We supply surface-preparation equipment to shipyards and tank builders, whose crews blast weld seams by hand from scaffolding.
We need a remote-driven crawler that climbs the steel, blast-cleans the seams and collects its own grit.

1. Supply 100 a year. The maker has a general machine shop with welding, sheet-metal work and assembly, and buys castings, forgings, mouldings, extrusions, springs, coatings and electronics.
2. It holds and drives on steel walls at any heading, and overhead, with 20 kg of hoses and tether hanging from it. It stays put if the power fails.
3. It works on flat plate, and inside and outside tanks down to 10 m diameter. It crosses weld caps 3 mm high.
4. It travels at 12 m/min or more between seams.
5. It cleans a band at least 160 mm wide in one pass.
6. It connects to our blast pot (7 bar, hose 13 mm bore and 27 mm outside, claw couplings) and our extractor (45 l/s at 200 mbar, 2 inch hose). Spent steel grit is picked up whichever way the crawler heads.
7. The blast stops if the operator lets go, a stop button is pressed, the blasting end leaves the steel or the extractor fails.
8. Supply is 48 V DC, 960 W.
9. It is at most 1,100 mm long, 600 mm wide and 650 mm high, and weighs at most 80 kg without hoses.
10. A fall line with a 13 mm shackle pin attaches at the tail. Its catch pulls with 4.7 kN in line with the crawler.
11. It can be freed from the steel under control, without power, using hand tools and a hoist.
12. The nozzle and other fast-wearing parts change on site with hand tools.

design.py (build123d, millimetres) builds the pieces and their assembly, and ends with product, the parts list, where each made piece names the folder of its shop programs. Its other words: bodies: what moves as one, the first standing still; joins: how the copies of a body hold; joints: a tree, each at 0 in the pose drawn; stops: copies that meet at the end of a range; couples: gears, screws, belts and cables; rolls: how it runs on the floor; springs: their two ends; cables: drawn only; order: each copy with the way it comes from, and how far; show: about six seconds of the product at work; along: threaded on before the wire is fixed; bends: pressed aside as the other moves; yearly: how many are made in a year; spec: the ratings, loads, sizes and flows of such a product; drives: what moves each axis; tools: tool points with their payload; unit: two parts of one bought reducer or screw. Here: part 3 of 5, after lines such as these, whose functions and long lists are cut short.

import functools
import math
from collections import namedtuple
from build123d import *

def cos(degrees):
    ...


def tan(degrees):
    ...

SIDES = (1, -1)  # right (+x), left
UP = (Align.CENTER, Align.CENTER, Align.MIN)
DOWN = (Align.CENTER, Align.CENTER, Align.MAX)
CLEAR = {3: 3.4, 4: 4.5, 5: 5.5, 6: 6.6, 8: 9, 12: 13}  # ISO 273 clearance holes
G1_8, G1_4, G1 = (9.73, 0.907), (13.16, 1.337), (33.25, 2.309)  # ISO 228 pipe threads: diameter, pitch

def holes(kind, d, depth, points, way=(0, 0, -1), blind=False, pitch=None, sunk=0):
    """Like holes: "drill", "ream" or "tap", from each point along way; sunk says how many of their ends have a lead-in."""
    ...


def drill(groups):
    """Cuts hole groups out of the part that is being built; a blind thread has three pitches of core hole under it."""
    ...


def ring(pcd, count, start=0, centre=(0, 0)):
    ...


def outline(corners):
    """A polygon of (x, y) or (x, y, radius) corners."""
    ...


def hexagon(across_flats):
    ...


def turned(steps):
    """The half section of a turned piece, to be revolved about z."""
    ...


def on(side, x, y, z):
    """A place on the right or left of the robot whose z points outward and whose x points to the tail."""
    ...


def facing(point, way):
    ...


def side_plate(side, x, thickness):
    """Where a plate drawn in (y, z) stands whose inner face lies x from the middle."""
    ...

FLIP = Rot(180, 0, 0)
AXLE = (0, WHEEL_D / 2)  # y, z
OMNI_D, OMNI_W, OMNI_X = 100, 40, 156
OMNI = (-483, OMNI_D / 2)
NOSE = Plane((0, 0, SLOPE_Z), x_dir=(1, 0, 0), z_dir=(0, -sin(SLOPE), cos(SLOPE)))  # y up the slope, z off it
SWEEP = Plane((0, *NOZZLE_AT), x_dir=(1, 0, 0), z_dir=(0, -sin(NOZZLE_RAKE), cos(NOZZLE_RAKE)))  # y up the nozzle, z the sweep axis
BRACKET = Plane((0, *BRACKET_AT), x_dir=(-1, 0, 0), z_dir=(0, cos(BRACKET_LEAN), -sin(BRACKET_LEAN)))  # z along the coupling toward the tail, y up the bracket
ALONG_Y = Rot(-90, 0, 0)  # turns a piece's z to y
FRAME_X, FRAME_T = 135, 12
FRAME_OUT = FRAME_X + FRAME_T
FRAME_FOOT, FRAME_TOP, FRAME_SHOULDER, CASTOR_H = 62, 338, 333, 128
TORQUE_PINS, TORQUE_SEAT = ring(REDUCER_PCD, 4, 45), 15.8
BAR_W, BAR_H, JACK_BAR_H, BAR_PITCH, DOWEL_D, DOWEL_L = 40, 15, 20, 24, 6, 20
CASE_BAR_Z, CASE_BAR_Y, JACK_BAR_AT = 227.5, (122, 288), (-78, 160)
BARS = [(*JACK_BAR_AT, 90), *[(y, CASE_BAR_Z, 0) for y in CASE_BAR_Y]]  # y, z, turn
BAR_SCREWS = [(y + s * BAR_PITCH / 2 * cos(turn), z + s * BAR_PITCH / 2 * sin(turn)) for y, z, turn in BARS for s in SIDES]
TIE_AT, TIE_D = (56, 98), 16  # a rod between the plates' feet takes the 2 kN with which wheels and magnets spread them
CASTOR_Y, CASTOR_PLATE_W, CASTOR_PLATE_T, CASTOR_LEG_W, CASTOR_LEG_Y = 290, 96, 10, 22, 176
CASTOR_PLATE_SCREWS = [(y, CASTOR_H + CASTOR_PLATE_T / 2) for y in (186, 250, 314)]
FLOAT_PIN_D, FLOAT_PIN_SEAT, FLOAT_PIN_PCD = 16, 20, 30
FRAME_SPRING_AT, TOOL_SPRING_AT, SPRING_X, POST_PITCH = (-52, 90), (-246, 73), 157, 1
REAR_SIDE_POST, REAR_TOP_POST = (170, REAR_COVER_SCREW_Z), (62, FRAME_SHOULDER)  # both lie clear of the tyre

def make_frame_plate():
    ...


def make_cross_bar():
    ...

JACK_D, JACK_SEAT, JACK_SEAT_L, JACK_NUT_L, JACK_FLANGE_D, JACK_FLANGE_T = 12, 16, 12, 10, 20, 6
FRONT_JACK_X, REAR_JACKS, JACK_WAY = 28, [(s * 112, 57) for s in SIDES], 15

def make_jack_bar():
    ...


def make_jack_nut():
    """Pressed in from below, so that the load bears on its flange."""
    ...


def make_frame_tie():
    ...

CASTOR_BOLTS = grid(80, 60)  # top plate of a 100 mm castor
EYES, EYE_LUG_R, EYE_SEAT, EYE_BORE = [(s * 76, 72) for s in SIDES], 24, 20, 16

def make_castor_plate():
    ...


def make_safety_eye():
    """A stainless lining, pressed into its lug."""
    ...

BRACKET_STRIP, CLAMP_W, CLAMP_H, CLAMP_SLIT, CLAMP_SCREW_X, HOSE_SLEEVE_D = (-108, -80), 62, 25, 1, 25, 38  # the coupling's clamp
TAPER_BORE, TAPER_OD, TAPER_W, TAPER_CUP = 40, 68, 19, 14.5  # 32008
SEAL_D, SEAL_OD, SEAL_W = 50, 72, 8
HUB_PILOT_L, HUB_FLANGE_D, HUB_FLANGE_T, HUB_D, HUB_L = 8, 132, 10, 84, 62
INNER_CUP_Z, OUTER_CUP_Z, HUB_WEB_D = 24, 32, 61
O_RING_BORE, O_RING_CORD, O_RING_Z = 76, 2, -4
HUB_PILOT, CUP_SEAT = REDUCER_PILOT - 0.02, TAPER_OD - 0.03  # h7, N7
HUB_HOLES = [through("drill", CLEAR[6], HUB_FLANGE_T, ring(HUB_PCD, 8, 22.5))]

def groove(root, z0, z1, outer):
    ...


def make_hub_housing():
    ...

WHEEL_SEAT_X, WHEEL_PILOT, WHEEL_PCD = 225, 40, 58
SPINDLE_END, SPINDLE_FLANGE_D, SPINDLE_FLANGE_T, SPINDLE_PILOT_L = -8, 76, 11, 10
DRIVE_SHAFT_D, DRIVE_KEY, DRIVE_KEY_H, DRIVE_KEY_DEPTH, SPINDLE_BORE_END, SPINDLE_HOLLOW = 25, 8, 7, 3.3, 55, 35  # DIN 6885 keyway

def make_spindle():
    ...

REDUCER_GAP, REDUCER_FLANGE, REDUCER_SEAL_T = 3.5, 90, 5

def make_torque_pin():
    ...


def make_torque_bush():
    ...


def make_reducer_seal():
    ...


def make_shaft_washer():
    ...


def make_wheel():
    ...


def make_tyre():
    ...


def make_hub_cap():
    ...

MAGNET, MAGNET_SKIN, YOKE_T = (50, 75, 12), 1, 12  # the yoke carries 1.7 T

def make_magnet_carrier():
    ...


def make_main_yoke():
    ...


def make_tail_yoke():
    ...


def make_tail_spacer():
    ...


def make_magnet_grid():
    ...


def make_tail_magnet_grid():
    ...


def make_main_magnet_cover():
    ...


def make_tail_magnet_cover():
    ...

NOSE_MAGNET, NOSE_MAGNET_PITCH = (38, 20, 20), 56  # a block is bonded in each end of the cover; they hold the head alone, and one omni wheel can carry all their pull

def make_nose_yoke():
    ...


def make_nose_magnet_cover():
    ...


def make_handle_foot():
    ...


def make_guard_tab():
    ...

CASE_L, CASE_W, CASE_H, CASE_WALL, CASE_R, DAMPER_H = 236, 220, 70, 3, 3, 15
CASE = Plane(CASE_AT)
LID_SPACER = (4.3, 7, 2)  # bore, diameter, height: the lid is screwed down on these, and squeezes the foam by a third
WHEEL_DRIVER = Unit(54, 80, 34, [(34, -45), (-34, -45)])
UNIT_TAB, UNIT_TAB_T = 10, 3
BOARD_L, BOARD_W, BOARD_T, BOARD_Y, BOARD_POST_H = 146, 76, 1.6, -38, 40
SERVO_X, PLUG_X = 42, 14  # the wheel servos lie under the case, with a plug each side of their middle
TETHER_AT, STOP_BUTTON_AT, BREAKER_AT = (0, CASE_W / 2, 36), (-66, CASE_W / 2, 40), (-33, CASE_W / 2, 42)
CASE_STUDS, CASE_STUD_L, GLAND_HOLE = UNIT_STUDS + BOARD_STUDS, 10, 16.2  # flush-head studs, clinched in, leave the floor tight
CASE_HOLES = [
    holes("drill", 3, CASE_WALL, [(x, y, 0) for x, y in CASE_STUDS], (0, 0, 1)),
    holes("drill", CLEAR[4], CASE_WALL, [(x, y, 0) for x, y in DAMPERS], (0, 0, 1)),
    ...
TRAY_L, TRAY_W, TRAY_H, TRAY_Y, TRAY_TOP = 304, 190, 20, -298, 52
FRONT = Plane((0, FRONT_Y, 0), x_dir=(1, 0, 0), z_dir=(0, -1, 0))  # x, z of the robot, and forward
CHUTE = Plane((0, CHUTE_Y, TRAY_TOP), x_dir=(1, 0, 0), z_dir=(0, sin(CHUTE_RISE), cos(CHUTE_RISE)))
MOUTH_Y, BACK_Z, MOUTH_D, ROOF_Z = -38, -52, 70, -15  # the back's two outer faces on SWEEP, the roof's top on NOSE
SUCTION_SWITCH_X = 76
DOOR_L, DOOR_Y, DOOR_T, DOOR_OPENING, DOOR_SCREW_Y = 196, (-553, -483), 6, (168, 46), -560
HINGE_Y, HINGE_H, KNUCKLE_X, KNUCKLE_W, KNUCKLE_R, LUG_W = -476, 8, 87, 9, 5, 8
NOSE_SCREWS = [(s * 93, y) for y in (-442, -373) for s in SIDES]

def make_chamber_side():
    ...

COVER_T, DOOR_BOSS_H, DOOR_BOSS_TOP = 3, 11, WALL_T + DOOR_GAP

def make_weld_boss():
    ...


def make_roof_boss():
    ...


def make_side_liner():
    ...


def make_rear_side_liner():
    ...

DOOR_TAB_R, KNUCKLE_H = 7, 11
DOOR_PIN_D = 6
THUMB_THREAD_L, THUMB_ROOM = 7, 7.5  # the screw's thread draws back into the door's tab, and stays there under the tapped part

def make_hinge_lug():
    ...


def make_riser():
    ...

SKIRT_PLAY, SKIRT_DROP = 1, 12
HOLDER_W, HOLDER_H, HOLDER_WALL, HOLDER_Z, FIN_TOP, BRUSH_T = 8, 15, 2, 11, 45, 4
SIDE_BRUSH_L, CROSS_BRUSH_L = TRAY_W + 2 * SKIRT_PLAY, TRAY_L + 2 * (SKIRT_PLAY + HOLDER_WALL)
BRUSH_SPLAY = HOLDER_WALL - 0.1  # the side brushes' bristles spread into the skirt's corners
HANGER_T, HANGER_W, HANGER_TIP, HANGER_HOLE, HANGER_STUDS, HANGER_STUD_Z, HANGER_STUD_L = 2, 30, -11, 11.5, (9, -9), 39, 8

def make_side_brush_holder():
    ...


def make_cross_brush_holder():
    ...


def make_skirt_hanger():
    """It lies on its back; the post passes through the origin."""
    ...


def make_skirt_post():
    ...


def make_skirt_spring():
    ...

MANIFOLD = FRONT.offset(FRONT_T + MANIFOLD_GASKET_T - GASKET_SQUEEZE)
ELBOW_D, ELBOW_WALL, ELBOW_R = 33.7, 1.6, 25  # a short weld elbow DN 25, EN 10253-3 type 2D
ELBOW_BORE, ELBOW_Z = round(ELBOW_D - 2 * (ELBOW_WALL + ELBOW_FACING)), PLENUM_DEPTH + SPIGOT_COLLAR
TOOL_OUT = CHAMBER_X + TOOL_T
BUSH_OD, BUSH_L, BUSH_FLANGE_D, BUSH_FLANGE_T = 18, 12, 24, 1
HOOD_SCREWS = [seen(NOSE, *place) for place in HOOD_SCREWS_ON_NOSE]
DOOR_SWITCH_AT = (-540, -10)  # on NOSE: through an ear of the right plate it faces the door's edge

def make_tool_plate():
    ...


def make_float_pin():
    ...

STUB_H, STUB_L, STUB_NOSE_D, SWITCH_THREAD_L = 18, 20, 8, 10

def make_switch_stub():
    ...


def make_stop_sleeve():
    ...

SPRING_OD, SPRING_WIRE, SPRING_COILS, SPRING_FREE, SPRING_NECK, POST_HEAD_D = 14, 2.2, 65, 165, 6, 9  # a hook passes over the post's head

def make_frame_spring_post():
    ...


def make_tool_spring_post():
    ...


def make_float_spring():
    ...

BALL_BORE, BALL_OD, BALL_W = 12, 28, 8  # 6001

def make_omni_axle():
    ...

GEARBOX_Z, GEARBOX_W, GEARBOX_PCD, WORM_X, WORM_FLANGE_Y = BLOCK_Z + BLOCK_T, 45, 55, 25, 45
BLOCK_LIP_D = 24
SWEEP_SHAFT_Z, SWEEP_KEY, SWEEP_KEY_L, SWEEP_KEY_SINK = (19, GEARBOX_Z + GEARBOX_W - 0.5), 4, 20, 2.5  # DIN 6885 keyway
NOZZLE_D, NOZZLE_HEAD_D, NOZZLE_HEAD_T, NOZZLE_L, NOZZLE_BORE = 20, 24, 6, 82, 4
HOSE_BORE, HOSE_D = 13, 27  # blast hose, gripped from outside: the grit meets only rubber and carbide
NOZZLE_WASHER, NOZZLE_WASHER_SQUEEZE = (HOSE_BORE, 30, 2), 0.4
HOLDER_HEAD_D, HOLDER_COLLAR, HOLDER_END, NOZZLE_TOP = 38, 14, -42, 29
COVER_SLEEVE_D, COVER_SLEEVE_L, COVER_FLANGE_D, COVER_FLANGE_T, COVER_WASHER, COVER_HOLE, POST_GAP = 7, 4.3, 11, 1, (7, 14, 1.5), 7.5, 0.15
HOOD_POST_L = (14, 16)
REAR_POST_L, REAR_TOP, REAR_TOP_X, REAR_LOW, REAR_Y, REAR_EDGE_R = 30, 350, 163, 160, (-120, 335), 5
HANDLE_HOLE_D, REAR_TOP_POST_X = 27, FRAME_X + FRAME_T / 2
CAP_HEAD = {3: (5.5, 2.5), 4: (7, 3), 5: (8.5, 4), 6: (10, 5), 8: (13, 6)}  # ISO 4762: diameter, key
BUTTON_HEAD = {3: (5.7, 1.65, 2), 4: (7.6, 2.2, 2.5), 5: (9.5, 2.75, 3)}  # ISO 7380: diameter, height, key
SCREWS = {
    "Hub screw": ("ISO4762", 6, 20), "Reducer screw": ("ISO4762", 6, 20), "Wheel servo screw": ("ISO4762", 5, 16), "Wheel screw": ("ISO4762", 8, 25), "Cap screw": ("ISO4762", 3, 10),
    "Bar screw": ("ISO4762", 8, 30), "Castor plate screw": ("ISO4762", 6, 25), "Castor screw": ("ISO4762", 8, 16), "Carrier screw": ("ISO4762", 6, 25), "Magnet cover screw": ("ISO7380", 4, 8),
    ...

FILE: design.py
def shank(d, length):
    return [(0, -length), (d, -length, 0.12 * d), (d, 0)]


@functools.cache
def make_screw(standard, d, length):
    with BuildPart() as screw:
        if standard == "ISO4762":
            (head, key), top = CAP_HEAD[d], d
            revolve(turned([*shank(d, length), (head, 0), (head, top, 0.08 * d), (0, top)]), Axis.Z)
        elif standard == "ISO7380":
            head, top, key = BUTTON_HEAD[d]
            revolve(turned([*shank(d, length), (head, 0), (head, 0.15 * top), (0.9 * head, 0.4 * top), (0.42 * head, top), (0, top)]), Axis.Z)
        else:
            top, key = 0, d / 2 if standard == "ISO4026" else 0
            revolve(turned([*shank(d, length), (0, 0)]), Axis.Z)
        if key:
            extrude(Plane.XY.offset(top) * hexagon(key), -0.55 * (top or d), mode=Mode.SUBTRACT)
    return screw.part


def screw(name):
    return make_screw(*SCREWS[name])


def hexagon_body(across_flats, z0, z1):
    """A hexagon with its corners turned off."""
    with BuildPart() as body:
        wide, edge = across_flats / cos(30) + 0.02, 0.07 * across_flats
        revolve(turned([(0, z0), (wide, z0, edge), (wide, z1, edge), (0, z1)]), Axis.Z)
        extrude(Plane.XY.offset(z0) * hexagon(across_flats), z1 - z0, mode=Mode.INTERSECT)
    return body.part


@functools.cache
def make_nut(d, across_flats, height):
    with BuildPart() as nut:
        add(hexagon_body(across_flats, 0, height))
        Cylinder(d / 2, height, align=UP, mode=Mode.SUBTRACT)
    return nut.part


@functools.cache
def make_sleeve(bore, d, length):
    """A washer, a spacer or a bearing's ring."""
    with BuildPart() as sleeve:
        revolve(groove(bore, 0, length, d), Axis.Z)
    return sleeve.part


@functools.cache
def make_dowel(d, length):
    with BuildPart() as dowel:
        revolve(turned([(0, 0), (d, 0, 0.1 * d), (d, length, 0.1 * d), (0, length)]), Axis.Z)
    return dowel.part


def key_body(width, length, height):
    """DIN 6885 A: it lies along z and rises along x."""
    with BuildPart() as key:
        with BuildSketch(Plane.YZ):
            SlotOverall(length, width, rotation=90)
        extrude(amount=height)
    return key.part


STANDOFF_AF, STANDOFF_STUD, STANDOFF_TAPPED = 10, 8, 8  # M5


@functools.cache
def make_standoff(length):
    with BuildPart() as standoff:
        add(hexagon_body(STANDOFF_AF, 0, length))
        revolve(turned([*shank(5, STANDOFF_STUD), (0, 0)]), Axis.Z)
        drill([holes("tap", 5, STANDOFF_TAPPED, [(0, 0, length)])])
    return standoff.part


def make_cover_sleeve():
    top = COVER_SLEEVE_L + COVER_FLANGE_T
    with BuildPart() as sleeve:
        revolve(turned([(5.3, 0), (COVER_SLEEVE_D, 0), (COVER_SLEEVE_D, COVER_SLEEVE_L), (COVER_FLANGE_D, COVER_SLEEVE_L), (COVER_FLANGE_D, top), (5.3, top)]), Axis.Z)
    return sleeve.part


JACK_L, JACK_NECK, JACK_PAD_D, JACK_PAD_T = {"Front": 194, "Rear": 159}, 16, 25, 10  # they lift the frame by 60 and 37
JACK_PIN_D, JACK_PIN_L, JACK_PIN_DOWN = 3, 14, 8.5


def make_jack_screw(length):
    """With its swivel pad. Out of use it is screwed up until its collar, at z = 0, jams on the nut; at full lift a cross pin meets the nut."""
    with BuildPart() as jack:
        low = -JACK_NECK - JACK_PAD_T
        revolve(turned([(0, low), (JACK_PAD_D, low, 1), (JACK_PAD_D, low + 4), (16, -JACK_NECK), (16, 0), (JACK_D, 0), (JACK_D, length, 1), (0, length)]), Axis.Z)
        extrude(Plane.XY.offset(length) * hexagon(6), -6, mode=Mode.SUBTRACT)
        drill([holes("drill", JACK_PIN_D, JACK_D, [(JACK_D / 2, 0, length - JACK_PIN_DOWN)], (-1, 0, 0))])
    return jack.part


BOARD_POST_HOLES = [holes("tap", 3, 9, [(0, 0, 0)], (0, 0, 1)), holes("tap", 3, 9, [(0, 0, BOARD_POST_H)])]


def make_board_post():
    with BuildPart() as post:
        add(hexagon_body(5.5, 0, BOARD_POST_H))
        drill(BOARD_POST_HOLES)
    return post.part


def make_flush_stud(length):
    with BuildPart() as stud:
        revolve(turned([(0, 0), (3, 0), (3, length, 0.36), (0, length)]), Axis.Z)
    return stud.part


PANEL_THREAD, PANEL_NUT, TETHER_THREAD, TETHER_NUT = (16, 1.5), (16, 19, 3), (24, 1.5), (24, 28, 4)  # nuts: thread, across flats, height
GLAND_CAP_D, GLAND_H, GLAND_BORE = 21.2, 25, 10


def make_gland():
    d, across_flats, _ = PANEL_NUT
    with BuildPart() as gland:
        revolve(turned([(GLAND_BORE, -8), (d, -8), (d, 0), (0.95 * d, 0), (0.95 * d, 5.5), (GLAND_CAP_D, 5.5), (GLAND_CAP_D, GLAND_H - 5), (0.95 * d, GLAND_H), (GLAND_BORE, GLAND_H)]), Axis.Z)
        extrude(hexagon(across_flats), 3.5)
        Cylinder(GLAND_BORE / 2, 3.5, align=UP, mode=Mode.SUBTRACT)
    return gland.part


BALL_INNER, BALL_SHIELD = 17.1, 17.7  # the inner ring's outside, and the inside of the outer ring with its seals
WASHER, TIE_WASHER, TOOL_WASHER = (5.3, 15, 1.2), (6.4, 17, 3), (5.3, 15, 2)  # ISO 7093 M5, DIN 6340 M6, DIN 7349 M5
TAPER_ROLLERS, TAPER_ROLLER_D, TAPER_ROLLER_L, TAPER_PCD, TAPER_LEAN = 22, 6.4, 12, 54, 12


def taper_track(z, off):
    """The diameter of a raceway, off the rollers' axes."""
    return TAPER_PCD + 2 * (z - TAPER_W / 2) * tan(TAPER_LEAN) + 2 * off / cos(TAPER_LEAN)


def make_taper_cup():
    off = TAPER_ROLLER_D / 2 + 0.04
    with BuildPart() as cup:
        revolve(turned([(taper_track(0, off), 0), (TAPER_OD, 0, 0.7), (TAPER_OD, TAPER_CUP), (taper_track(TAPER_CUP, off), TAPER_CUP)]), Axis.Z)
    return cup.part


def make_taper_cone():
    off = 0.3 - TAPER_ROLLER_D / 2
    with BuildPart() as cone:
        revolve(turned([(TAPER_BORE, 0, 0.4), (taper_track(2, off), 0), (taper_track(2, off), 2), (taper_track(16.5, off), 16.5), (TAPER_PCD + 1, 16.5), (TAPER_PCD + 1, TAPER_W), (TAPER_BORE, TAPER_W, 0.7)]), Axis.Z)
        with PolarLocations(TAPER_PCD / 2, TAPER_ROLLERS):
            with Locations(Location((0, 0, TAPER_W / 2), (0, TAPER_LEAN, 0))):
                Cylinder(TAPER_ROLLER_D / 2, TAPER_ROLLER_L)
    return cone.part


def make_shaft_seal():
    """Type AS: a sealing lip toward the grease, and a dust lip at z = 0."""
    d, w = SEAL_D, SEAL_W
    with BuildPart() as seal:
        revolve(turned([(d, 0.3), (d + 4, 0), (SEAL_OD, 0, 0.7), (SEAL_OD, w, 0.7), (SEAL_OD - 6, w), (SEAL_OD - 6, 2.2), (d + 6, 2.2), (d + 6, w - 0.5), (d + 3.6, w - 0.5), (d, 5.8), (d + 3.4, 2), (d, 0.8)]), Axis.Z)
    return seal.part


def make_spindle_plug():
    """A rubber-covered end cap; its closed face is z = 0."""
    with BuildPart() as cap:
        revolve(turned([(0, 0), (SPINDLE_HOLLOW, 0, 0.5), (SPINDLE_HOLLOW, SEAL_W, 0.7), (SPINDLE_HOLLOW - 4, SEAL_W), (SPINDLE_HOLLOW - 4, 2), (0, 2)]), Axis.Z)
    return cap.part


def make_o_ring():
    with BuildPart() as o_ring:
        Torus((O_RING_BORE + O_RING_CORD) / 2, O_RING_CORD / 2)
    return o_ring.part


LOCK_NUT_D, LOCK_NUT_H, LOCK_NUT_FACE, LOCK_NUT_SLOT = 58, 9, 50, (2.5, 6)  # KM8
TAB_WASHER_D, TAB_WASHER_T, TAB_WASHER_TABS, TAB_WASHER_TONGUE = 62, 1.25, 13, (6, 17.5)  # MB8


def make_lock_nut():
    with BuildPart() as nut:
        revolve(turned([(TAPER_BORE, 0), (LOCK_NUT_D, 0, 0.5), (LOCK_NUT_D, LOCK_NUT_H - 2.3), (LOCK_NUT_FACE, LOCK_NUT_H), (TAPER_BORE, LOCK_NUT_H)]), Axis.Z)
        with PolarLocations(LOCK_NUT_D / 2, 4):
            Box(2 * LOCK_NUT_SLOT[0], LOCK_NUT_SLOT[1], LOCK_NUT_H, align=UP, mode=Mode.SUBTRACT)
    return nut.part


def make_tab_washer():
    """Its tongue lies in the spindle's slot, and the tab at +x is bent into the nut's."""
    tab_w, (tongue_w, tongue_r) = LOCK_NUT_SLOT[1] - 0.4, TAB_WASHER_TONGUE
    slot_r = LOCK_NUT_D / 2 - LOCK_NUT_SLOT[0]
    with BuildPart() as washer:
        with BuildSketch():
            with PolarLocations(0, TAB_WASHER_TABS - 1, 360 / TAB_WASHER_TABS, 360 - 360 / TAB_WASHER_TABS):
                Rectangle(TAB_WASHER_D / 2, tab_w, align=(Align.MIN, Align.CENTER))
            Rectangle(slot_r + TAB_WASHER_T, tab_w, align=(Align.MIN, Align.CENTER))
            Circle(LOCK_NUT_FACE / 2)
            Circle(TAPER_BORE / 2 + 0.1, mode=Mode.SUBTRACT)
            with Locations((-tongue_r, 0)):
                Rectangle(4, tongue_w, align=(Align.MAX, Align.CENTER))
        extrude(amount=TAB_WASHER_T)
        with Locations((slot_r, 0, 0)):
            Box(TAB_WASHER_T, tab_w, 4, align=(Align.MIN, Align.CENTER, Align.MAX))
    return washer.part


def make_pivot_bush():
    low = BUSH_FLANGE_T - BUSH_L
    with BuildPart() as bush:
        revolve(turned([(FLOAT_PIN_D, low), (BUSH_OD, low, 0.5), (BUSH_OD, 0), (BUSH_FLANGE_D, 0), (BUSH_FLANGE_D, BUSH_FLANGE_T), (FLOAT_PIN_D, BUSH_FLANGE_T, 0.3)]), Axis.Z)
    return bush.part


DAMPER_D, DAMPER_STUD, DAMPER_TAPPED = 15, 10, 5


def make_damper():
    with BuildPart() as damper:
        revolve(turned([*shank(4, DAMPER_STUD), (DAMPER_D, 0), (DAMPER_D, DAMPER_H), (0, DAMPER_H)]), Axis.Z)
        drill([holes("tap", 4, DAMPER_TAPPED, [(0, 0, DAMPER_H)])])
    return damper.part


PIN_SHOULDER_L, PIN_THREAD_L = 10, 9.5  # ISO 7379, 6 x 10


def make_hinge_pin():
    with BuildPart() as pin:
        revolve(turned([*shank(5, PIN_THREAD_L), (DOOR_PIN_D - 0.02, 0), (DOOR_PIN_D - 0.02, PIN_SHOULDER_L), (10, PIN_SHOULDER_L), (10, PIN_SHOULDER_L + 4.5, 0.4), (0, PIN_SHOULDER_L + 4.5)]), Axis.Z)
        extrude(Plane.XY.offset(PIN_SHOULDER_L + 4.5) * hexagon(3), -2.4, mode=Mode.SUBTRACT)
    return pin.part


THUMB_SCREW_L, THUMB_NECK_D = KNUCKLE_H + THUMB_THREAD_L, 3.8


def make_door_screw():
    with BuildPart() as thumb_screw:
        revolve(turned([*shank(5, THUMB_SCREW_L)[:2], (5, -KNUCKLE_H), (THUMB_NECK_D, -KNUCKLE_H), (THUMB_NECK_D, 0), (11, 0), (11, 2), (6, 4), (6, 6), (0, 6)]), Axis.Z)
        with BuildSketch(Plane.YZ):
            with Locations((0, 12.5)):
                Ellipse(13, 10)
        extrude(amount=1.5, both=True)
    return thumb_screw.part


def make_magnet(size):
    with BuildPart() as magnet:
        Box(*size, align=UP)
    return magnet.part


def make_brush(length, splay=0):
    """Bristles in a crimped steel back; the origin is that of its holder."""
    with BuildPart() as brush:
        with Locations((0, -BRUSH_T / 2, HOLDER_H - HOLDER_WALL)):
            Box(length, BRUSH_T, HOLDER_Z + HOLDER_H - HOLDER_WALL - 0.3, align=DOWN)
        with Locations((0, -BRUSH_T / 2, -0.3)):
            Box(length + 2 * splay, BRUSH_T, HOLDER_Z - 0.6, align=DOWN)
    return brush.part


# ---------------------------------------------------------------- bought wheels

ROLLERS, ROLLER_D, ROLLER_L, ROLLER_ROW, OMNI_HUB_D, OMNI_TURN = 5, 19, 44, 10, 94, -78
ROLLER_PLACES = [Rot(0, 0, OMNI_TURN + 360 / ROLLERS * (k + row / 2)) * Location(((OMNI_D - ROLLER_D) / 2, 0, ROLLER_ROW * (1 - 2 * row)), (90, 0, 0)) for row in (0, 1) for k in range(ROLLERS)]
OMNI_BEARING_Z = (1 - OMNI_W / 2, OMNI_W / 2 - 1 - BALL_W)


def barrel(extra):
    """A roller whose outline is an arc of the wheel's."""
    end = math.sqrt(OMNI_D**2 - ROLLER_L**2) / 2 - (OMNI_D - ROLLER_D) / 2 + extra
    with BuildPart() as roller:
        with BuildSketch(Plane.XZ):
            with BuildLine():
                Polyline((end, ROLLER_L / 2), (0, ROLLER_L / 2), (0, -ROLLER_L / 2), (end, -ROLLER_L / 2))
                ThreePointArc((end, -ROLLER_L / 2), (ROLLER_D / 2 + extra, 0), (end, ROLLER_L / 2))
            make_face()
        revolve(axis=Axis.Z)
    return roller.part


def make_omni_roller():
    return barrel(0)


def make_omni_hub():
    half, (low, high), seat = OMNI_W / 2, OMNI_BEARING_Z, BALL_OD - 0.08
    with BuildPart() as hub:
        revolve(turned([(seat, -half), (BALL_OD + 12, -half), (OMNI_HUB_D, 5 - half, 2), (OMNI_HUB_D, half - 5, 2), (BALL_OD + 12, half), (seat, half), (seat, high), (BLOCK_LIP_D, high),
                        (BLOCK_LIP_D, low + BALL_W), (seat, low + BALL_W)]), Axis.Z)
        with Locations(*ROLLER_PLACES):
            add(barrel(0.8), mode=Mode.SUBTRACT)
            with Locations((ROLLER_D / 2 - 3, 0, 0)):
                Box(ROLLER_D, 2 * ROLLER_ROW + 1, ROLLER_L - 1, mode=Mode.SUBTRACT)
    return hub.part


CASTOR_D, CASTOR_W, CASTOR_TRAIL, CASTOR_HUB, CASTOR_AXLE, CASTOR_SHEET, CASTOR_TOP, CASTOR_RACE, CASTOR_CROWN = 100, 32, 38, 44, 10, 4, (100, 85, 4), 64, -13
CASTOR_WHEEL = Location((0, CASTOR_TRAIL, CASTOR_D / 2 - CASTOR_H), (0, 90, 0))


def make_castor_top():
    with BuildPart() as top:
        with BuildSketch():
            RectangleRounded(*CASTOR_TOP[:2], 7.5)
            with Locations(*CASTOR_BOLTS):
                Circle(CLEAR[8] / 2, mode=Mode.SUBTRACT)
        extrude(amount=-CASTOR_TOP[2])
        under = CASTOR_CROWN - CASTOR_SHEET - 0.1
        revolve(turned([(0, -1), (46, -1), (46, -CASTOR_TOP[2]), (58, -7.9), (12, -7.9), (12, under), (18, under), (12, under - 3), (0, under - 3)]), Axis.Z)
    return top.part


def make_castor_fork():
    wide = CASTOR_HUB + 2 * CASTOR_SHEET
    with BuildPart() as fork:
        with BuildSketch(Plane.XZ):
            with Locations((0, CASTOR_CROWN - CASTOR_H)):
                RectangleRounded(wide, 2 * CASTOR_H, 6)
                RectangleRounded(CASTOR_HUB, 2 * (CASTOR_H - CASTOR_SHEET), 3.5, mode=Mode.SUBTRACT)
        extrude(amount=CASTOR_D, both=True)
        axle_z, half = CASTOR_D / 2 - CASTOR_H, CASTOR_RACE / 2
        extrude(Plane.YZ * outline([(-half, CASTOR_CROWN + 1), (-half, CASTOR_CROWN - 10), (CASTOR_TRAIL + 2, axle_z - 20, 12), (CASTOR_TRAIL + 17, axle_z - 4, 12), (half, CASTOR_CROWN + 1)]), wide, both=True, mode=Mode.INTERSECT)
        revolve(turned([(12.2, CASTOR_CROWN), (CASTOR_RACE, CASTOR_CROWN), (58, -8), (12.2, -8)]), Axis.Z)
        Cylinder(6.1, 20, align=DOWN, mode=Mode.SUBTRACT)
        with Locations(CASTOR_WHEEL):
            Cylinder(CASTOR_AXLE / 2, wide + 16)
            add(hexagon_body(16, wide / 2, wide / 2 + 6.5))
            add(hexagon_body(16, -wide / 2 - 6.5, -wide / 2))
    return fork.part


def make_castor_wheel():
    half = [(CASTOR_AXLE + 0.2, CASTOR_HUB / 2 - 0.2), (22, CASTOR_HUB / 2 - 0.2), (22, 6), (66, 6), (70, CASTOR_W / 2), (CASTOR_D, CASTOR_W / 2, 4)]
    with BuildPart() as wheel:
        revolve(turned([*half, *[(d, -z, *edge) for d, z, *edge in reversed(half)]]), Axis.Z)
    return wheel.part


# ---------------------------------------------------------------- bought servos and reducers

Servo = namedtuple("Servo", "frame pilot pcd bolt flange shaft shaft_l key stator_l brake_l encoder_l plug_x plug_d")  # the shaft points to +z, the plugs lie at -y
WHEEL_SERVO = Servo(60, 50, 70, 5, 8, 14, 30, 5, 88, 36, 26, PLUG_X, 16)
SWEEP_SERVO = Servo(40, 30, 46, 4, 5, 8, 25, 3, 55, 0, 20, 7, 11)
SERVO_PILOT_L, RUNNING = 3, 0.1


def servo_section(servo):
    with BuildSketch() as section:
        RectangleRounded(servo.frame, servo.frame, 3)
        with Locations(*ring(servo.pcd + 4, 4, 45)):
            Rectangle(2.5 * servo.bolt, 2.5 * servo.bolt, mode=Mode.SUBTRACT)
    return section.sketch


def servo_plugs(servo):
    """Where the power lead and the encoder lead leave their plugs, toward -z."""
    y = -(servo.frame + servo.plug_d) / 2 - 1
    return (servo.plug_x, y, 2 - servo.stator_l), (-servo.plug_x, y, 8 - servo.stator_l - servo.brake_l - servo.encoder_l)


def servo_plug(servo, mouth):
    with BuildPart() as plug:
        with Locations(mouth):
            Cylinder(servo.plug_d / 2, 12, align=UP)
            with Locations((0, 0, 4)):
                Box(servo.plug_d - 4, servo.plug_d / 2 + 2, 7, align=(Align.CENTER, Align.MIN, Align.MIN))
    return plug.part


def rotor_profile(servo, play):
    d, core, tail = servo.shaft + 2 * play, servo.frame / 2 + 6 * play, -servo.stator_l - servo.brake_l - 8 - play
    return [(0, tail), (d, tail), (d, 14 - servo.stator_l - play), (core, 14 - servo.stator_l - play), (core, play - 14), (d, play - 14), (d, servo.shaft_l, 0.5), (0, servo.shaft_l)]


def make_servo_stator(servo):
    with BuildPart() as stator:
        with BuildSketch():
            RectangleRounded(servo.frame, servo.frame, 3)
            with Locations(*ring(servo.pcd, 4, 45)):
                Circle(CLEAR[servo.bolt] / 2, mode=Mode.SUBTRACT)
        extrude(amount=-servo.flange)
        extrude(Plane.XY.offset(-servo.flange) * servo_section(servo), servo.flange - servo.stator_l)
        Cylinder(servo.pilot / 2 - 0.01, SERVO_PILOT_L, align=UP)
        add(servo_plug(servo, servo_plugs(servo)[0]))
        revolve(turned(rotor_profile(servo, RUNNING)), Axis.Z, mode=Mode.SUBTRACT)
    return stator.part


def make_servo_brake(servo):
    with BuildPart() as brake:
        extrude(Plane.XY.offset(-servo.stator_l) * servo_section(servo), -servo.brake_l)
        revolve(turned(rotor_profile(servo, RUNNING)), Axis.Z, mode=Mode.SUBTRACT)
    return brake.part


def make_servo_encoder(servo):
    with BuildPart() as encoder:
        extrude(Plane.XY.offset(-servo.stator_l - servo.brake_l) * servo_section(servo), -servo.encoder_l)
        add(servo_plug(servo, servo_plugs(servo)[1]))
        revolve(turned(rotor_profile(servo, RUNNING)), Axis.Z, mode=Mode.SUBTRACT)
    return encoder.part


def servo_key(servo, length, extra=0):
    """The key in a servo's shaft, or the keyway that takes it."""
    with BuildPart() as key:
        with Locations((0, 0, servo.shaft_l - 2 + extra)):
            Box(servo.shaft / 2 + 0.4 * servo.key + extra, servo.key, length, align=(Align.MIN, Align.CENTER, Align.MAX))
    return key.part


def make_servo_rotor(servo):
    with BuildPart() as rotor:
        revolve(turned(rotor_profile(servo, 0)), Axis.Z)
        add(servo_key(servo, 0.6 * servo.shaft_l))
    return rotor.part


def servo_seat(servo):
    """The pilot bore and the tapped holes of a reducer's flange, in the servo's own coordinates."""
    return [holes("ream", servo.pilot, SERVO_PILOT_L + 0.5, [(0, 0, 0)], (0, 0, 1)), holes("tap", servo.bolt, 10, [(x, y, 0) for x, y in ring(servo.pcd, 4, 45)], (0, 0, 1))]


# the wheel reducer: z = 0 is its flange's face, the shaft points to +z, the servo sits at +x
WHEEL_RATIO, REDUCER_FLANGE_T, REDUCER_PILOT_L, REDUCER_BOX, REDUCER_REACH, DRIVE_SHAFT_L, DRIVE_SHAFT_TAPPED = 200, 10, 3, 62, 66, 62, 19
DRIVE_COLLAR_D, DRIVE_COLLAR_Z = 32, REDUCER_GAP + FRAME_T + SPINDLE_END
DRIVE_KEY_L, DRIVE_KEY_Z, DRIVE_KEY_SINK = 50, 35, 4  # the key's flank bears 90 MPa at the rated torque, 180 at the peak
DRIVE_SHAFT_HOLES = [holes("tap", 8, DRIVE_SHAFT_TAPPED, [(0, 0, DRIVE_SHAFT_L)])]
BEVEL_Z = SERVO_X - FRAME_X + REDUCER_GAP
REDUCER_SERVO = Plane((REDUCER_REACH, 0, BEVEL_Z), x_dir=(0, 0, 1), z_dir=(-1, 0, 0))


def reducer_output_profile(play):
    """Shaft, planet carrier, and the stages behind it as far as the bevel wheel."""
    d, p = DRIVE_SHAFT_D - 0.01 + 2 * play, 2 * play
    return [(0, BEVEL_Z + 7 - play), (15 + p, BEVEL_Z + 7 - play), (33 + p, BEVEL_Z + 16 - play), (33 + p, BEVEL_Z + 20 + play), (14 + p, BEVEL_Z + 20 + play), (14 + p, -54 - play), (62 + p, -54 - play),
            (62 + p, play - 22), (DRIVE_COLLAR_D + p, play - 22), (DRIVE_COLLAR_D + p, DRIVE_COLLAR_Z), (d, DRIVE_COLLAR_Z), (d, DRIVE_SHAFT_L, 0.8), (0, DRIVE_SHAFT_L)]


def reducer_input_profile(play):
    """Keyed hub and bevel pinion, in the servo's coordinates."""
    p, bore_end = 2 * play, WHEEL_SERVO.shaft_l + 1
    return [(WHEEL_SERVO.shaft, 6 - play), (30 + p, 6 - play), (30 + p, 34 + play), (18 + p, 34 + play), (18 + p, REDUCER_REACH - 20 - play), (30 + p, REDUCER_REACH - 20 - play),
            (30 + p, REDUCER_REACH - 16.5 + play), (12 + p, REDUCER_REACH - 7.5 + play), (0, REDUCER_REACH - 7.5 + play), (0, bore_end), (WHEEL_SERVO.shaft, bore_end)]


def input_room(profile, servo):
    with BuildPart() as room:
        revolve(turned(profile), Axis.Z)
        Cylinder(servo.shaft / 2 + 0.6 * servo.key, servo.shaft_l + 2, align=UP)
    return room.part


def seat_cutter(servo):
    with BuildPart() as cutter:
        for group in servo_seat(servo):
            with Locations(*group.points):
                Cylinder(group.d / 2, group.depth, align=UP)
    return cutter.part


def make_wheel_reducer():
    with BuildPart() as housing:
        with BuildSketch():
            RectangleRounded(REDUCER_FLANGE, REDUCER_FLANGE, 8)
            with Locations(*TORQUE_PINS):
                Circle(CLEAR[6] / 2, mode=Mode.SUBTRACT)
        extrude(amount=-REDUCER_FLANGE_T)
        with Locations((0, 0, REDUCER_PILOT_L)):
            Cylinder(HUB_PILOT / 2, REDUCER_PILOT_L - BEVEL_Z - REDUCER_BOX / 2, align=DOWN)
        with Locations((0, 0, BEVEL_Z)):
            Box(REDUCER_BOX, REDUCER_BOX, REDUCER_BOX)
        with BuildSketch(REDUCER_SERVO):
            RectangleRounded(WHEEL_SERVO.frame, WHEEL_SERVO.frame, 3)
        extrude(amount=REDUCER_REACH - REDUCER_BOX / 2)
        revolve(turned(reducer_output_profile(RUNNING)), Axis.Z, mode=Mode.SUBTRACT)
        with Locations((0, 0, BEVEL_Z)):
            Box(40, 40, 40, mode=Mode.SUBTRACT)
        with Locations(REDUCER_SERVO):
            add(input_room(reducer_input_profile(RUNNING), WHEEL_SERVO), mode=Mode.SUBTRACT)
            add(seat_cutter(WHEEL_SERVO), mode=Mode.SUBTRACT)
    return housing.part


DRIVE_KEY_AT = Pos(DRIVE_SHAFT_D / 2 - DRIVE_KEY_SINK, 0, DRIVE_KEY_Z)


def make_wheel_reducer_output():
    with BuildPart() as output:
        revolve(turned(reducer_output_profile(0)), Axis.Z)
        with Locations(DRIVE_KEY_AT):
            add(key_body(DRIVE_KEY, DRIVE_KEY_L, DRIVE_KEY_H), mode=Mode.SUBTRACT)
        drill(DRIVE_SHAFT_HOLES)
    return output.part


def make_wheel_reducer_input():
    with BuildPart() as hub:
        revolve(turned(reducer_input_profile(0)), Axis.Z)
        add(servo_key(WHEEL_SERVO, WHEEL_SERVO.shaft_l, 0.3), mode=Mode.SUBTRACT)
    return hub.part


# the worm reducer: z = 0 is its face on the sweep block
SWEEP_RATIO, GEARBOX_OUTLINE, WORM_D, WORM_HUB_D, GEARBOX_TAPPED = 30, [(-35, -35, 10), (48, -35, 4), (48, 35, 4), (-35, 35, 10)], 14, 16.5, 9
GEARBOX_HOLES = [holes("tap", 4, GEARBOX_TAPPED, [(x, y, 0) for x, y in ring(GEARBOX_PCD, 4, 45)], (0, 0, 1))]
WORM_SERVO = Plane((WORM_X, WORM_FLANGE_Y, GEARBOX_W / 2), x_dir=(0, 0, 1), z_dir=(0, -1, 0))


def worm_wheel_profile(play):
    d, middle = 2 * WORM_X - WORM_D - 1 + 2 * play, GEARBOX_W / 2
    hub = WORM_HUB_D + 16 * play
    return [(0, 0), (hub, 0), (hub, 4), (20 + 2 * play, 4), (20 + 2 * play, middle - 7 - play), (d, middle - 7 - play), (d, middle + 7 + play), (20 + 2 * play, middle + 7 + play), (20 + 2 * play, GEARBOX_W), (0, GEARBOX_W)]


def worm_profile(play):
    bore_end, end = SWEEP_SERVO.shaft_l + 1, WORM_FLANGE_Y + 28 + play
    return [(SWEEP_SERVO.shaft, 5 - play), (WORM_D + 2 * play, 5 - play), (WORM_D + 2 * play, end), (0, end), (0, bore_end), (SWEEP_SERVO.shaft, bore_end)]


def make_worm_reducer():
    with BuildPart() as housing:
        extrude(outline(GEARBOX_OUTLINE), GEARBOX_W)
        with BuildSketch(WORM_SERVO):
            RectangleRounded(SWEEP_SERVO.frame, SWEEP_SERVO.frame, 3)
        extrude(amount=12)
        revolve(turned(worm_wheel_profile(RUNNING)), Axis.Z, mode=Mode.SUBTRACT)
        with Locations((WORM_X - WORM_D / 2, 0, GEARBOX_W / 2)):
            Box(8, 20, 10, mode=Mode.SUBTRACT)
        with Locations(WORM_SERVO):
            add(input_room(worm_profile(RUNNING), SWEEP_SERVO), mode=Mode.SUBTRACT)
            add(seat_cutter(SWEEP_SERVO), mode=Mode.SUBTRACT)
        drill(GEARBOX_HOLES)
    return housing.part


def make_worm_reducer_output():
    with BuildPart() as wheel:
        revolve(turned(worm_wheel_profile(0)), Axis.Z)
        Cylinder(BALL_BORE / 2, GEARBOX_W, align=UP, mode=Mode.SUBTRACT)
        Box(BALL_BORE / 2 + 1.7, SWEEP_KEY, GEARBOX_W, align=(Align.MIN, Align.CENTER, Align.MIN), mode=Mode.SUBTRACT)
    return wheel.part


def make_worm_reducer_input():
    with BuildPart() as worm:
        revolve(turned(worm_profile(0)), Axis.Z)
        add(servo_key(SWEEP_SERVO, SWEEP_SERVO.shaft_l, 0.3), mode=Mode.SUBTRACT)
    return worm.part


# ---------------------------------------------------------------- bought fittings, sensors and electrics

HOSE_SEAT, HOSE_GRIP = NOZZLE_TOP + NOZZLE_WASHER[2] - NOZZLE_WASHER_SQUEEZE, 32  # the hose butts on the nozzle's washer
COUPLING_BEAD, COUPLING_NECK, CLAW_D, CLAW_HEAD, CLAW_L = 4, 42, 56, 12, 10  # the supply hose's like coupling locks on with a quarter turn


def hose_screws(z):
    """The heads of four screws that bite into the hose's wall through a sleeve."""
    with BuildPart() as screws:
        with PolarLocations(HOSE_SLEEVE_D / 2 - 1, 4, 45):
            with Locations(Location((0, 0, z), (0, 90, 0))):
                Cylinder(3.5, 2.5, align=UP)
    return screws.part


def make_hose_tail():
    """It screws down on the holder's collar, and squeezes the washer by a fifth; z is the holder's."""
    low, mouth, bore = HOLDER_COLLAR, HOSE_SEAT + HOSE_GRIP, HOSE_D + 0.2
    with BuildPart() as tail:
        revolve(turned([(G1[0], low), (HOSE_SLEEVE_D + 2, low, 0.5), (HOSE_SLEEVE_D + 2, HOSE_SEAT + 2), (HOSE_SLEEVE_D, HOSE_SEAT + 4), (HOSE_SLEEVE_D, mouth, 1), (bore, mouth, 2), (bore, HOSE_SEAT), (G1[0], HOSE_SEAT)]), Axis.Z)
        add(hose_screws(mouth - HOSE_GRIP / 2))
    return tail.part


def make_hose_coupling():
    """With its rubber gasket, on which the hose butts; z = 0 is the bead that lies against the bracket."""
    face, bore = COUPLING_NECK + CLAW_HEAD, HOSE_D + 0.2
    with BuildPart() as coupling:
        revolve(turned([(bore, -COUPLING_BEAD, 2), (HOSE_SLEEVE_D + 4, -COUPLING_BEAD, 1), (HOSE_SLEEVE_D + 4, 0), (HOSE_SLEEVE_D, 0), (HOSE_SLEEVE_D, COUPLING_NECK), (CLAW_D - 6, COUPLING_NECK + 4),
                        (CLAW_D - 6, face), (HOSE_BORE, face), (HOSE_BORE, COUPLING_NECK), (bore, COUPLING_NECK)]), Axis.Z)
        add(hose_screws(COUPLING_NECK - HOSE_GRIP / 2))
        with BuildSketch(Plane.YZ):
            add(outline([(CLAW_D / 2 - 5, face - 8), (CLAW_D / 2 + 4, face - 6), (CLAW_D / 2 + 4, face + CLAW_L), (CLAW_D / 2 - 6, face + CLAW_L), (CLAW_D / 2 - 6, face + CLAW_L - 4),
                         (CLAW_D / 2 - 1, face + CLAW_L - 4), (CLAW_D / 2 - 1, face - 1), (CLAW_D / 2 - 5, face - 1)]))
            mirror(about=Plane.YZ)
        extrude(amount=8, both=True)
    return coupling.part


def make_nozzle():
    """A venturi; z = 0 is its inlet."""
    with BuildPart() as nozzle:
        revolve(turned([(HOSE_BORE, 0), (NOZZLE_HEAD_D, 0), (NOZZLE_HEAD_D, -NOZZLE_HEAD_T), (NOZZLE_D, -NOZZLE_HEAD_T), (NOZZLE_D, -NOZZLE_L, 1), (NOZZLE_BORE + 2, -NOZZLE_L), (NOZZLE_BORE, -34), (NOZZLE_BORE, -26)]), Axis.Z)
    return nozzle.part


def make_elbow():
    """It starts along z and ends along y."""
    with BuildPart() as elbow:
        with BuildSketch():
            Circle(ELBOW_D / 2)
            Circle(ELBOW_BORE / 2, mode=Mode.SUBTRACT)
        revolve(axis=Axis((0, ELBOW_R, 0), (-1, 0, 0)), revolution_arc=90)
    return elbow.part


GAUGE_D, GAUGE_DEPTH, GAUGE_NECK, PORT_THREAD_L = 63, 28, 33, 13
PORT_NUT, SWITCH_NUT = (G1_4[0], 17, 8), (G1_8[0], 14, 6)  # lock nuts behind the thin tapped walls: thread, across flats, height


def make_gauge():
    face = GAUGE_NECK + GAUGE_DEPTH
    with BuildPart() as gauge:
        revolve(turned([(4, -PORT_THREAD_L), (G1_4[0], -PORT_THREAD_L, 0.8), (G1_4[0], 0), (15, 0), (15, GAUGE_NECK), (GAUGE_D - 2, GAUGE_NECK, 1.5), (GAUGE_D - 2, face - 5), (GAUGE_D, face - 5), (GAUGE_D, face, 1),
                        (GAUGE_D - 6, face), (GAUGE_D - 6, face - 2), (0, face - 2), (0, 6), (4, 6)]), Axis.Z)
        add(hexagon_body(17, 0, 14))
        Cylinder(2, 6, align=UP, mode=Mode.SUBTRACT)
    return gauge.part


def make_relief_valve():
    with BuildPart() as valve:
        revolve(turned([(0, -PORT_THREAD_L), (G1_4[0], -PORT_THREAD_L, 0.8), (G1_4[0], 0), (23, 0), (23, 4, 0.5), (15, 4), (15, 30), (17, 30), (17, 36, 1), (0, 36)]), Axis.Z)
        add(hexagon_body(19, 5, 12))
        add(hexagon_body(17, 18, 31))
        drill([holes("drill", 11, 12, [(0, 0, 36)]), holes("drill", 7, 18, [(0, 0, -PORT_THREAD_L)], (0, 0, 1))])
    return valve.part


LIMIT_SWITCH_L, LIMIT_SWITCH_GAP, SUCTION_SWITCH_L = 40, 1, 46


def make_limit_switch():
    with BuildPart() as switch:
        revolve(turned([(0, 0), (8, 0, 0.5), (8, LIMIT_SWITCH_L - 6), (6, LIMIT_SWITCH_L - 6), (6, LIMIT_SWITCH_L), (0, LIMIT_SWITCH_L)]), Axis.Z)
    return switch.part

def make_suction_switch():
    with BuildPart() as switch:
        revolve(turned([*shank(G1_8[0], SWITCH_THREAD_L), (16, 0), (16, SUCTION_SWITCH_L - 10, 1), (9, SUCTION_SWITCH_L - 10), (9, SUCTION_SWITCH_L), (0, SUCTION_SWITCH_L)]), Axis.Z)
        add(hexagon_body(17, 0, 7))
        drill([holes("drill", 3, 13, [(0, 0, -SWITCH_THREAD_L)], (0, 0, 1))])
    return switch.part


def make_module(unit):
    """A potted or cased module on a base plate with two tabs."""
    with BuildPart() as module:
        with BuildSketch():
            RectangleRounded(unit.w, unit.l, 2)
            with Locations(*[(0, s * (unit.l - UNIT_TAB) / 2) for s in SIDES]):
                Circle(CLEAR[3] / 2, mode=Mode.SUBTRACT)
        extrude(amount=UNIT_TAB_T)
        with BuildSketch():
            RectangleRounded(unit.w, unit.l - 2 * UNIT_TAB, 2)
        extrude(amount=unit.h)
    return module.part


SOCKET_THREAD_L = 10


def make_tether_socket():
    with BuildPart() as socket:
        revolve(turned([(0, -SOCKET_THREAD_L), (24, -SOCKET_THREAD_L, 1), (24, 0), (23, 0), (23, 22, 0.8), (19, 22), (19, 8), (0, 8)]), Axis.Z)
        add(hexagon_body(28, 0, 5))
        with Locations((0, 9.5, 8)):
            Box(2.5, 3, 13, align=UP)  # the key
        with Locations(*[(x, y, 8) for x, y in ring(5, 2)]):
            Cylinder(1.8, 10, align=UP)
        with Locations(*[(x, y, 8) for x, y in ring(13.5, 10)]):
            Cylinder(0.5, 10, align=UP)
    return socket.part


M12, HEAD_SOCKET_H, HEAD_PLUG_L, HEAD_PLUG_THREAD_L = (12, 1), 13, 34, 8


def make_head_socket():
    d, across_flats, _ = PANEL_NUT
    with BuildPart() as socket:
        revolve(turned([*shank(d, SOCKET_THREAD_L), (15, 0), (15, HEAD_SOCKET_H, 0.5), (0, HEAD_SOCKET_H)]), Axis.Z)
        add(hexagon_body(across_flats, 0, 4))
        drill([holes("tap", M12[0], HEAD_PLUG_THREAD_L + 1, [(0, 0, HEAD_SOCKET_H)])])
    return socket.part


def make_head_plug():
    """Moulded onto its lead."""
    with BuildPart() as plug:
        revolve(turned([*shank(M12[0], HEAD_PLUG_THREAD_L), (15, 0, 0.5), (15, 8, 0.5), (13, 8), (13, 22), (8, HEAD_PLUG_L), (0, HEAD_PLUG_L)]), Axis.Z)
    return plug.part


BREAKER, BREAKER_THREAD_L = (18, 30, 40), 10


def make_main_breaker():
    """z = 0 is the wall's inner face."""
    with BuildPart() as breaker:
        Box(*BREAKER, align=DOWN)
        revolve(turned([(0, 0), (M12[0], 0), (M12[0], BREAKER_THREAD_L, 0.6), (6, BREAKER_THREAD_L), (6, 17), (0, 17)]), Axis.Z)
    return breaker.part


def make_breaker_boot():
    """A nut with a rubber cap, through which the button is pressed."""
    with BuildPart() as boot:
        add(hexagon_body(16, 0, 8))
        revolve(turned([(0, 8), (14, 8), (10, 17, 1.5), (0, 17)]), Axis.Z)
        revolve(turned([(0, 0), (M12[0], 0), (M12[0], 8), (7, 15), (0, 15)]), Axis.Z, mode=Mode.SUBTRACT)
    return boot.part


STOP_THREAD_L, STOP_DEEP, STOP_RISE, STOP_TRAVEL, STOP_NUT_H = 13, 47, 39, 5, 6


def make_stop_button():
    with BuildPart() as body:
        revolve(turned([(0, -STOP_THREAD_L), (22, -STOP_THREAD_L), (22, 0), (29.5, 0), (29.5, 11, 1), (18.3, 11), (18.3, 5), (0, 5)]), Axis.Z)
    return body.part


def make_stop_button_head():
    with BuildPart() as head:
        revolve(turned([(0, 5 + STOP_TRAVEL), (18, 5 + STOP_TRAVEL), (18, 20), (40, 20, 1), (40, STOP_RISE), (0, STOP_RISE)]), Axis.Z)
        fillet(head.edges().group_by(Axis.Z)[-1], 9.5)
    return head.part


def make_stop_button_contacts():
    with BuildPart() as contacts:
        with Locations((0, 0, -STOP_THREAD_L)):
            Box(29.5, 29.5, 6, align=DOWN)
            with Locations((0, 0, -6)):
                Box(20, 38, STOP_DEEP - STOP_THREAD_L - 6, align=DOWN)
    return contacts.part


# ---------------------------------------------------------------- where things stand

def hub(side):
    return on(side, FRAME_OUT, *AXLE)


def reducer(side):
    return on(side, FRAME_X - REDUCER_GAP, *AXLE)


def wheel_servo(side):
    return Plane((side * SERVO_X, REDUCER_REACH, AXLE[1]), x_dir=(1, 0, 0), z_dir=(0, -1, 0)).location


def wheel_seat(side):
    return on(side, WHEEL_SEAT_X, *AXLE)


def omni(side):
    return on(side, OMNI_X, *OMNI) * Rot(0, 0, 90 - 90 * side)


def turned_round(side, x, y, z):
    """Upright; on the left it is turned half round."""
    return Location((side * x, y, z), (0, 0, 90 - 90 * side))


def turned_over(side, x, y, z, thickness):
    """A plate that lies face down on the left."""
    return Location((side * x, y, z + thickness * (side < 0)), (0, 90 - 90 * side, 0))


def side_brush(side):
    return Location((side * (TRAY_L / 2 + SKIRT_PLAY), TRAY_Y, HOLDER_Z), (0, 0, -90 * side))


def cross_brush(end):
    """Its channel lies outward, and its fin against the ends of the side holders."""
    return Location((0, TRAY_Y + end * (SIDE_BRUSH_L / 2 + HOLDER_WALL), HOLDER_Z), (0, 0, 90 + 90 * end))


def sole(pack, side):
    return turned_round(side, pack.x, pack.y, pack.gap)


def heads(place, groups, lift=0):
    """The places of screws that bear on the mouths of these holes."""
    return [place * facing(Vector(p) - Vector(group.way) * lift, -Vector(group.way)) for group in groups for p in group.points]


def float_spring(side):
    start, end = (Vector(side * SPRING_X, *p) for p in (FRAME_SPRING_AT, TOOL_SPRING_AT))
    way = (end - start).normalized()
    return start - way * SPRING_NECK / 2, way


CASTOR = Pos(0, CASTOR_Y, CASTOR_H)
ON_NOSE, ON_SWEEP, ON_FRONT, ON_MANIFOLD, ON_CHUTE, ON_BRACKET, IN_CASE = (plane.location for plane in (NOSE, SWEEP, FRONT, MANIFOLD, CHUTE, BRACKET, CASE))
ON_ROOF = ON_NOSE * Pos(0, 0, ROOF_Z)
GEARBOX = ON_SWEEP * Pos(0, 0, GEARBOX_Z)
SWEEP_MOTOR = GEARBOX * WORM_SERVO.location
MOUTH = ON_SWEEP * Pos(0, MOUTH_Y, 0) * ALONG_Y
NOZZLE = ON_SWEEP * ALONG_Y
STUBS = [MOUTH * Pos(s * SUCTION_SWITCH_X, 0, 0) for s in SIDES]
DOOR_SWITCH = ON_NOSE * Pos(0, *DOOR_SWITCH_AT) * Plane.YZ.location
DOOR_SWITCH_X = DOOR_L / 2 + 1.5
JACKS = {"Front": [Pos(s * FRONT_JACK_X, JACK_BAR_AT[0], JACK_BAR_AT[1] - BAR_W / 2) for s in SIDES], "Rear": [CASTOR * Pos(*p) for p in REAR_JACKS]}
# the ends of the posts that the covers lie on
NOSE_SEATS = [ON_NOSE * Pos(*p, -COVER_T) for p in NOSE_SCREWS]
HOOD_SEATS = [on(s, TOOL_OUT + length, *p) for s in SIDES for length, p in zip(HOOD_POST_L, HOOD_SCREWS)]
REAR_SEATS = [*[on(s, FRAME_OUT + REAR_POST_L, *REAR_SIDE_POST) for s in SIDES], *[Pos(s * REAR_TOP_POST_X, REAR_TOP_POST[0], REAR_TOP - COVER_T) for s in SIDES]]
ON_SLEEVE, REAR_TOP_POST_L = Pos(0, 0, COVER_SLEEVE_L + COVER_FLANGE_T), REAR_TOP - COVER_T - FRAME_SHOULDER
HEAD_PORTS = heads(IN_CASE, CASE_HOLES[3:4])
FLOOR_PORTS = heads(IN_CASE, CASE_HOLES[2:3])
TETHER = IN_CASE * facing(TETHER_AT, (0, 1, 0))
STOP_BUTTON = IN_CASE * facing(STOP_BUTTON_AT, (0, 1, 0))
MAIN_BREAKER = IN_CASE * Pos(BREAKER_AT) * ALONG_Y
LID_Z, BOARD_Z, BOOT_SQUEEZE = CASE_H + LID_SPACER[2], CASE_WALL + BOARD_POST_H, 0.3
HINGE_PIN_X = [s * KNUCKLE_X - PIN_SHOULDER_L / 2 for s in SIDES]
NUT_M3, NUT_M8, THIN_NUT, DOOR_SWITCH_NUT = (3, 5.5, 2.4), (8, 13, 6.8), (8, 13, 4), (8, 11, 4)
TAB_WASHER_Z = INNER_CUP_Z - TAPER_W - TAB_WASHER_T

if __name__ == "__main__":
    frame_plate, cross_bar, hub_housing, spindle, wheel, tyre, hub_cap = make_frame_plate(), make_cross_bar(), make_hub_housing(), make_spindle(), make_wheel(), make_tyre(), make_hub_cap()
    taper_cup, taper_cone, shaft_seal, spindle_plug, o_ring, lock_nut = make_taper_cup(), make_taper_cone(), make_shaft_seal(), make_spindle_plug(), make_o_ring(), make_lock_nut()
    wheel_reducer, reducer_output, reducer_input, drive_key = make_wheel_reducer(), make_wheel_reducer_output(), make_wheel_reducer_input(), key_body(DRIVE_KEY, DRIVE_KEY_L, DRIVE_KEY_H)
    stator, brake, encoder, rotor = make_servo_stator(WHEEL_SERVO), make_servo_brake(WHEEL_SERVO), make_servo_encoder(WHEEL_SERVO), make_servo_rotor(WHEEL_SERVO)
    magnet_carrier, main_yoke, main_magnet, main_magnet_cover = make_magnet_carrier(), make_main_yoke(), make_magnet(MAGNET), make_main_magnet_cover()
    nose_yoke, nose_magnet, nose_magnet_cover = make_nose_yoke(), make_magnet(NOSE_MAGNET), make_nose_magnet_cover()
    handle_foot, guard_tab, safety_eye, damper, wheel_driver = make_handle_foot(), make_guard_tab(), make_safety_eye(), make_damper(), make_module(WHEEL_DRIVER)
    tab_washer, magnet_grid, case_stud, board_post, gland, head_socket, head_plug = make_tab_washer(), make_magnet_grid(), make_flush_stud(CASE_STUD_L), make_board_post(), make_gland(), make_head_socket(), make_head_plug()
    chamber_side, weld_boss, side_liner, hinge_lug, hinge_pin, tool_plate = make_chamber_side(), make_weld_boss(), make_side_liner(), make_hinge_lug(), make_hinge_pin(), make_tool_plate()
    side_brush_holder, cross_brush_holder, side_strip, cross_strip = make_side_brush_holder(), make_cross_brush_holder(), make_brush(SIDE_BRUSH_L, BRUSH_SPLAY), make_brush(CROSS_BRUSH_L)
    float_pin, pivot_bush, stop_sleeve, spring = make_float_pin(), make_pivot_bush(), make_stop_sleeve(), make_float_spring()
    frame_spring_post, tool_spring_post, omni_axle, omni_hub, omni_roller = make_frame_spring_post(), make_tool_spring_post(), make_omni_axle(), make_omni_hub(), make_omni_roller()
    inner_ring, outer_ring, limit_switch = make_sleeve(BALL_BORE, BALL_INNER, BALL_W), make_sleeve(BALL_SHIELD, BALL_OD, BALL_W), make_limit_switch()
    jack_nut, torque_pin, torque_bush, reducer_seal, shaft_washer = make_jack_nut(), make_torque_pin(), make_torque_bush(), make_reducer_seal(), make_shaft_washer()
    front_jack_screw, rear_jack_screw = make_jack_screw(JACK_L["Front"]), make_jack_screw(JACK_L["Rear"])
    tail_yoke, tail_magnet_grid, tail_magnet_cover, tail_spacer = make_tail_yoke(), make_tail_magnet_grid(), make_tail_magnet_cover(), make_tail_spacer()
    roof_boss, rear_side_liner, riser, switch_stub, suction_switch, cover_sleeve = make_roof_boss(), make_rear_side_liner(), make_riser(), make_switch_stub(), make_suction_switch(), make_cover_sleeve()
    skirt_post, skirt_hanger, skirt_spring, hanger_stud = make_skirt_post(), make_skirt_hanger(), make_skirt_spring(), make_flush_stud(HANGER_STUD_L)
    assembly = Compound(children=[
        *[side_plate(s, FRAME_X, FRAME_T) * frame_plate for s in SIDES],  # Frame plate
        *[Pos(0, y, CASE_BAR_Z) * cross_bar for y in CASE_BAR_Y],  # Cross bar
        Location((0, *JACK_BAR_AT), (90, 0, 0)) * make_jack_bar(),  # Jack bar-1
        *[place * jack_nut for places in JACKS.values() for place in places],  # Jack nut
        *[place * Pos(0, 0, -JACK_FLANGE_T) * front_jack_screw for place in JACKS["Front"]],  # Front jack screw
        *[place * Pos(0, 0, -JACK_FLANGE_T) * rear_jack_screw for place in JACKS["Rear"]],  # Rear jack screw
        *[place * facing((-JACK_PIN_L / 2, 0, JACK_L[end] - JACK_FLANGE_T - JACK_PIN_DOWN), (1, 0, 0)) * make_dowel(JACK_PIN_D, JACK_PIN_L) for end in JACKS for place in JACKS[end]],  # Jack pin
        *[on(s, FRAME_X - DOWEL_L / 2, y, z) * make_dowel(DOWEL_D, DOWEL_L) for s in SIDES for y, z, _ in BARS],  # Bar dowel
        Pos(0, *TIE_AT) * Rot(0, 90, 0) * make_frame_tie(),  # Frame tie-1
        *[on(s, FRAME_OUT, *p) * screw("Bar screw") for s in SIDES for p in [*BAR_SCREWS, TIE_AT]],  # Bar screw
        *[on(s, FRAME_OUT, *p) * screw("Castor plate screw") for s in SIDES for p in CASTOR_PLATE_SCREWS],  # Castor plate screw
        CASTOR * make_castor_plate(),  # Castor plate-1
        CASTOR * make_castor_top(),  # Castor top-1
        CASTOR * make_castor_fork(),  # Castor fork-1
        CASTOR * CASTOR_WHEEL * make_castor_wheel(),  # Castor wheel-1
        *[CASTOR * Pos(*p, -CASTOR_TOP[2]) * FLIP * screw("Castor screw") for p in CASTOR_BOLTS],  # Castor screw
        *[CASTOR * Pos(*p, CASTOR_PLATE_T) * safety_eye for p in EYES],  # Safety eye
        *[hub(s) * hub_housing for s in SIDES],  # Hub housing
        *[place * screw("Hub screw") for s in SIDES for place in heads(hub(s), HUB_HOLES)],  # Hub screw
        *[hub(s) * Pos(0, 0, O_RING_Z) * o_ring for s in SIDES],  # Hub O-ring
        *[hub(s) * place * taper_cup for s in SIDES for place in (Pos(0, 0, OUTER_CUP_Z), Pos(0, 0, INNER_CUP_Z) * FLIP)],  # Hub bearing cup
        *[hub(s) * place * taper_cone for s in SIDES for place in (Pos(0, 0, OUTER_CUP_Z), Pos(0, 0, INNER_CUP_Z) * FLIP)],  # Hub bearing cone
        *[hub(s) * Pos(0, 0, HUB_L - 0.5) * FLIP * shaft_seal for s in SIDES],  # Hub seal
        *[hub(s) * spindle for s in SIDES],  # Spindle
        *[hub(s) * Pos(0, 0, TAB_WASHER_Z) * tab_washer for s in SIDES],  # Spindle washer
        *[hub(s) * Pos(0, 0, TAB_WASHER_Z - LOCK_NUT_H) * lock_nut for s in SIDES],  # Spindle nut
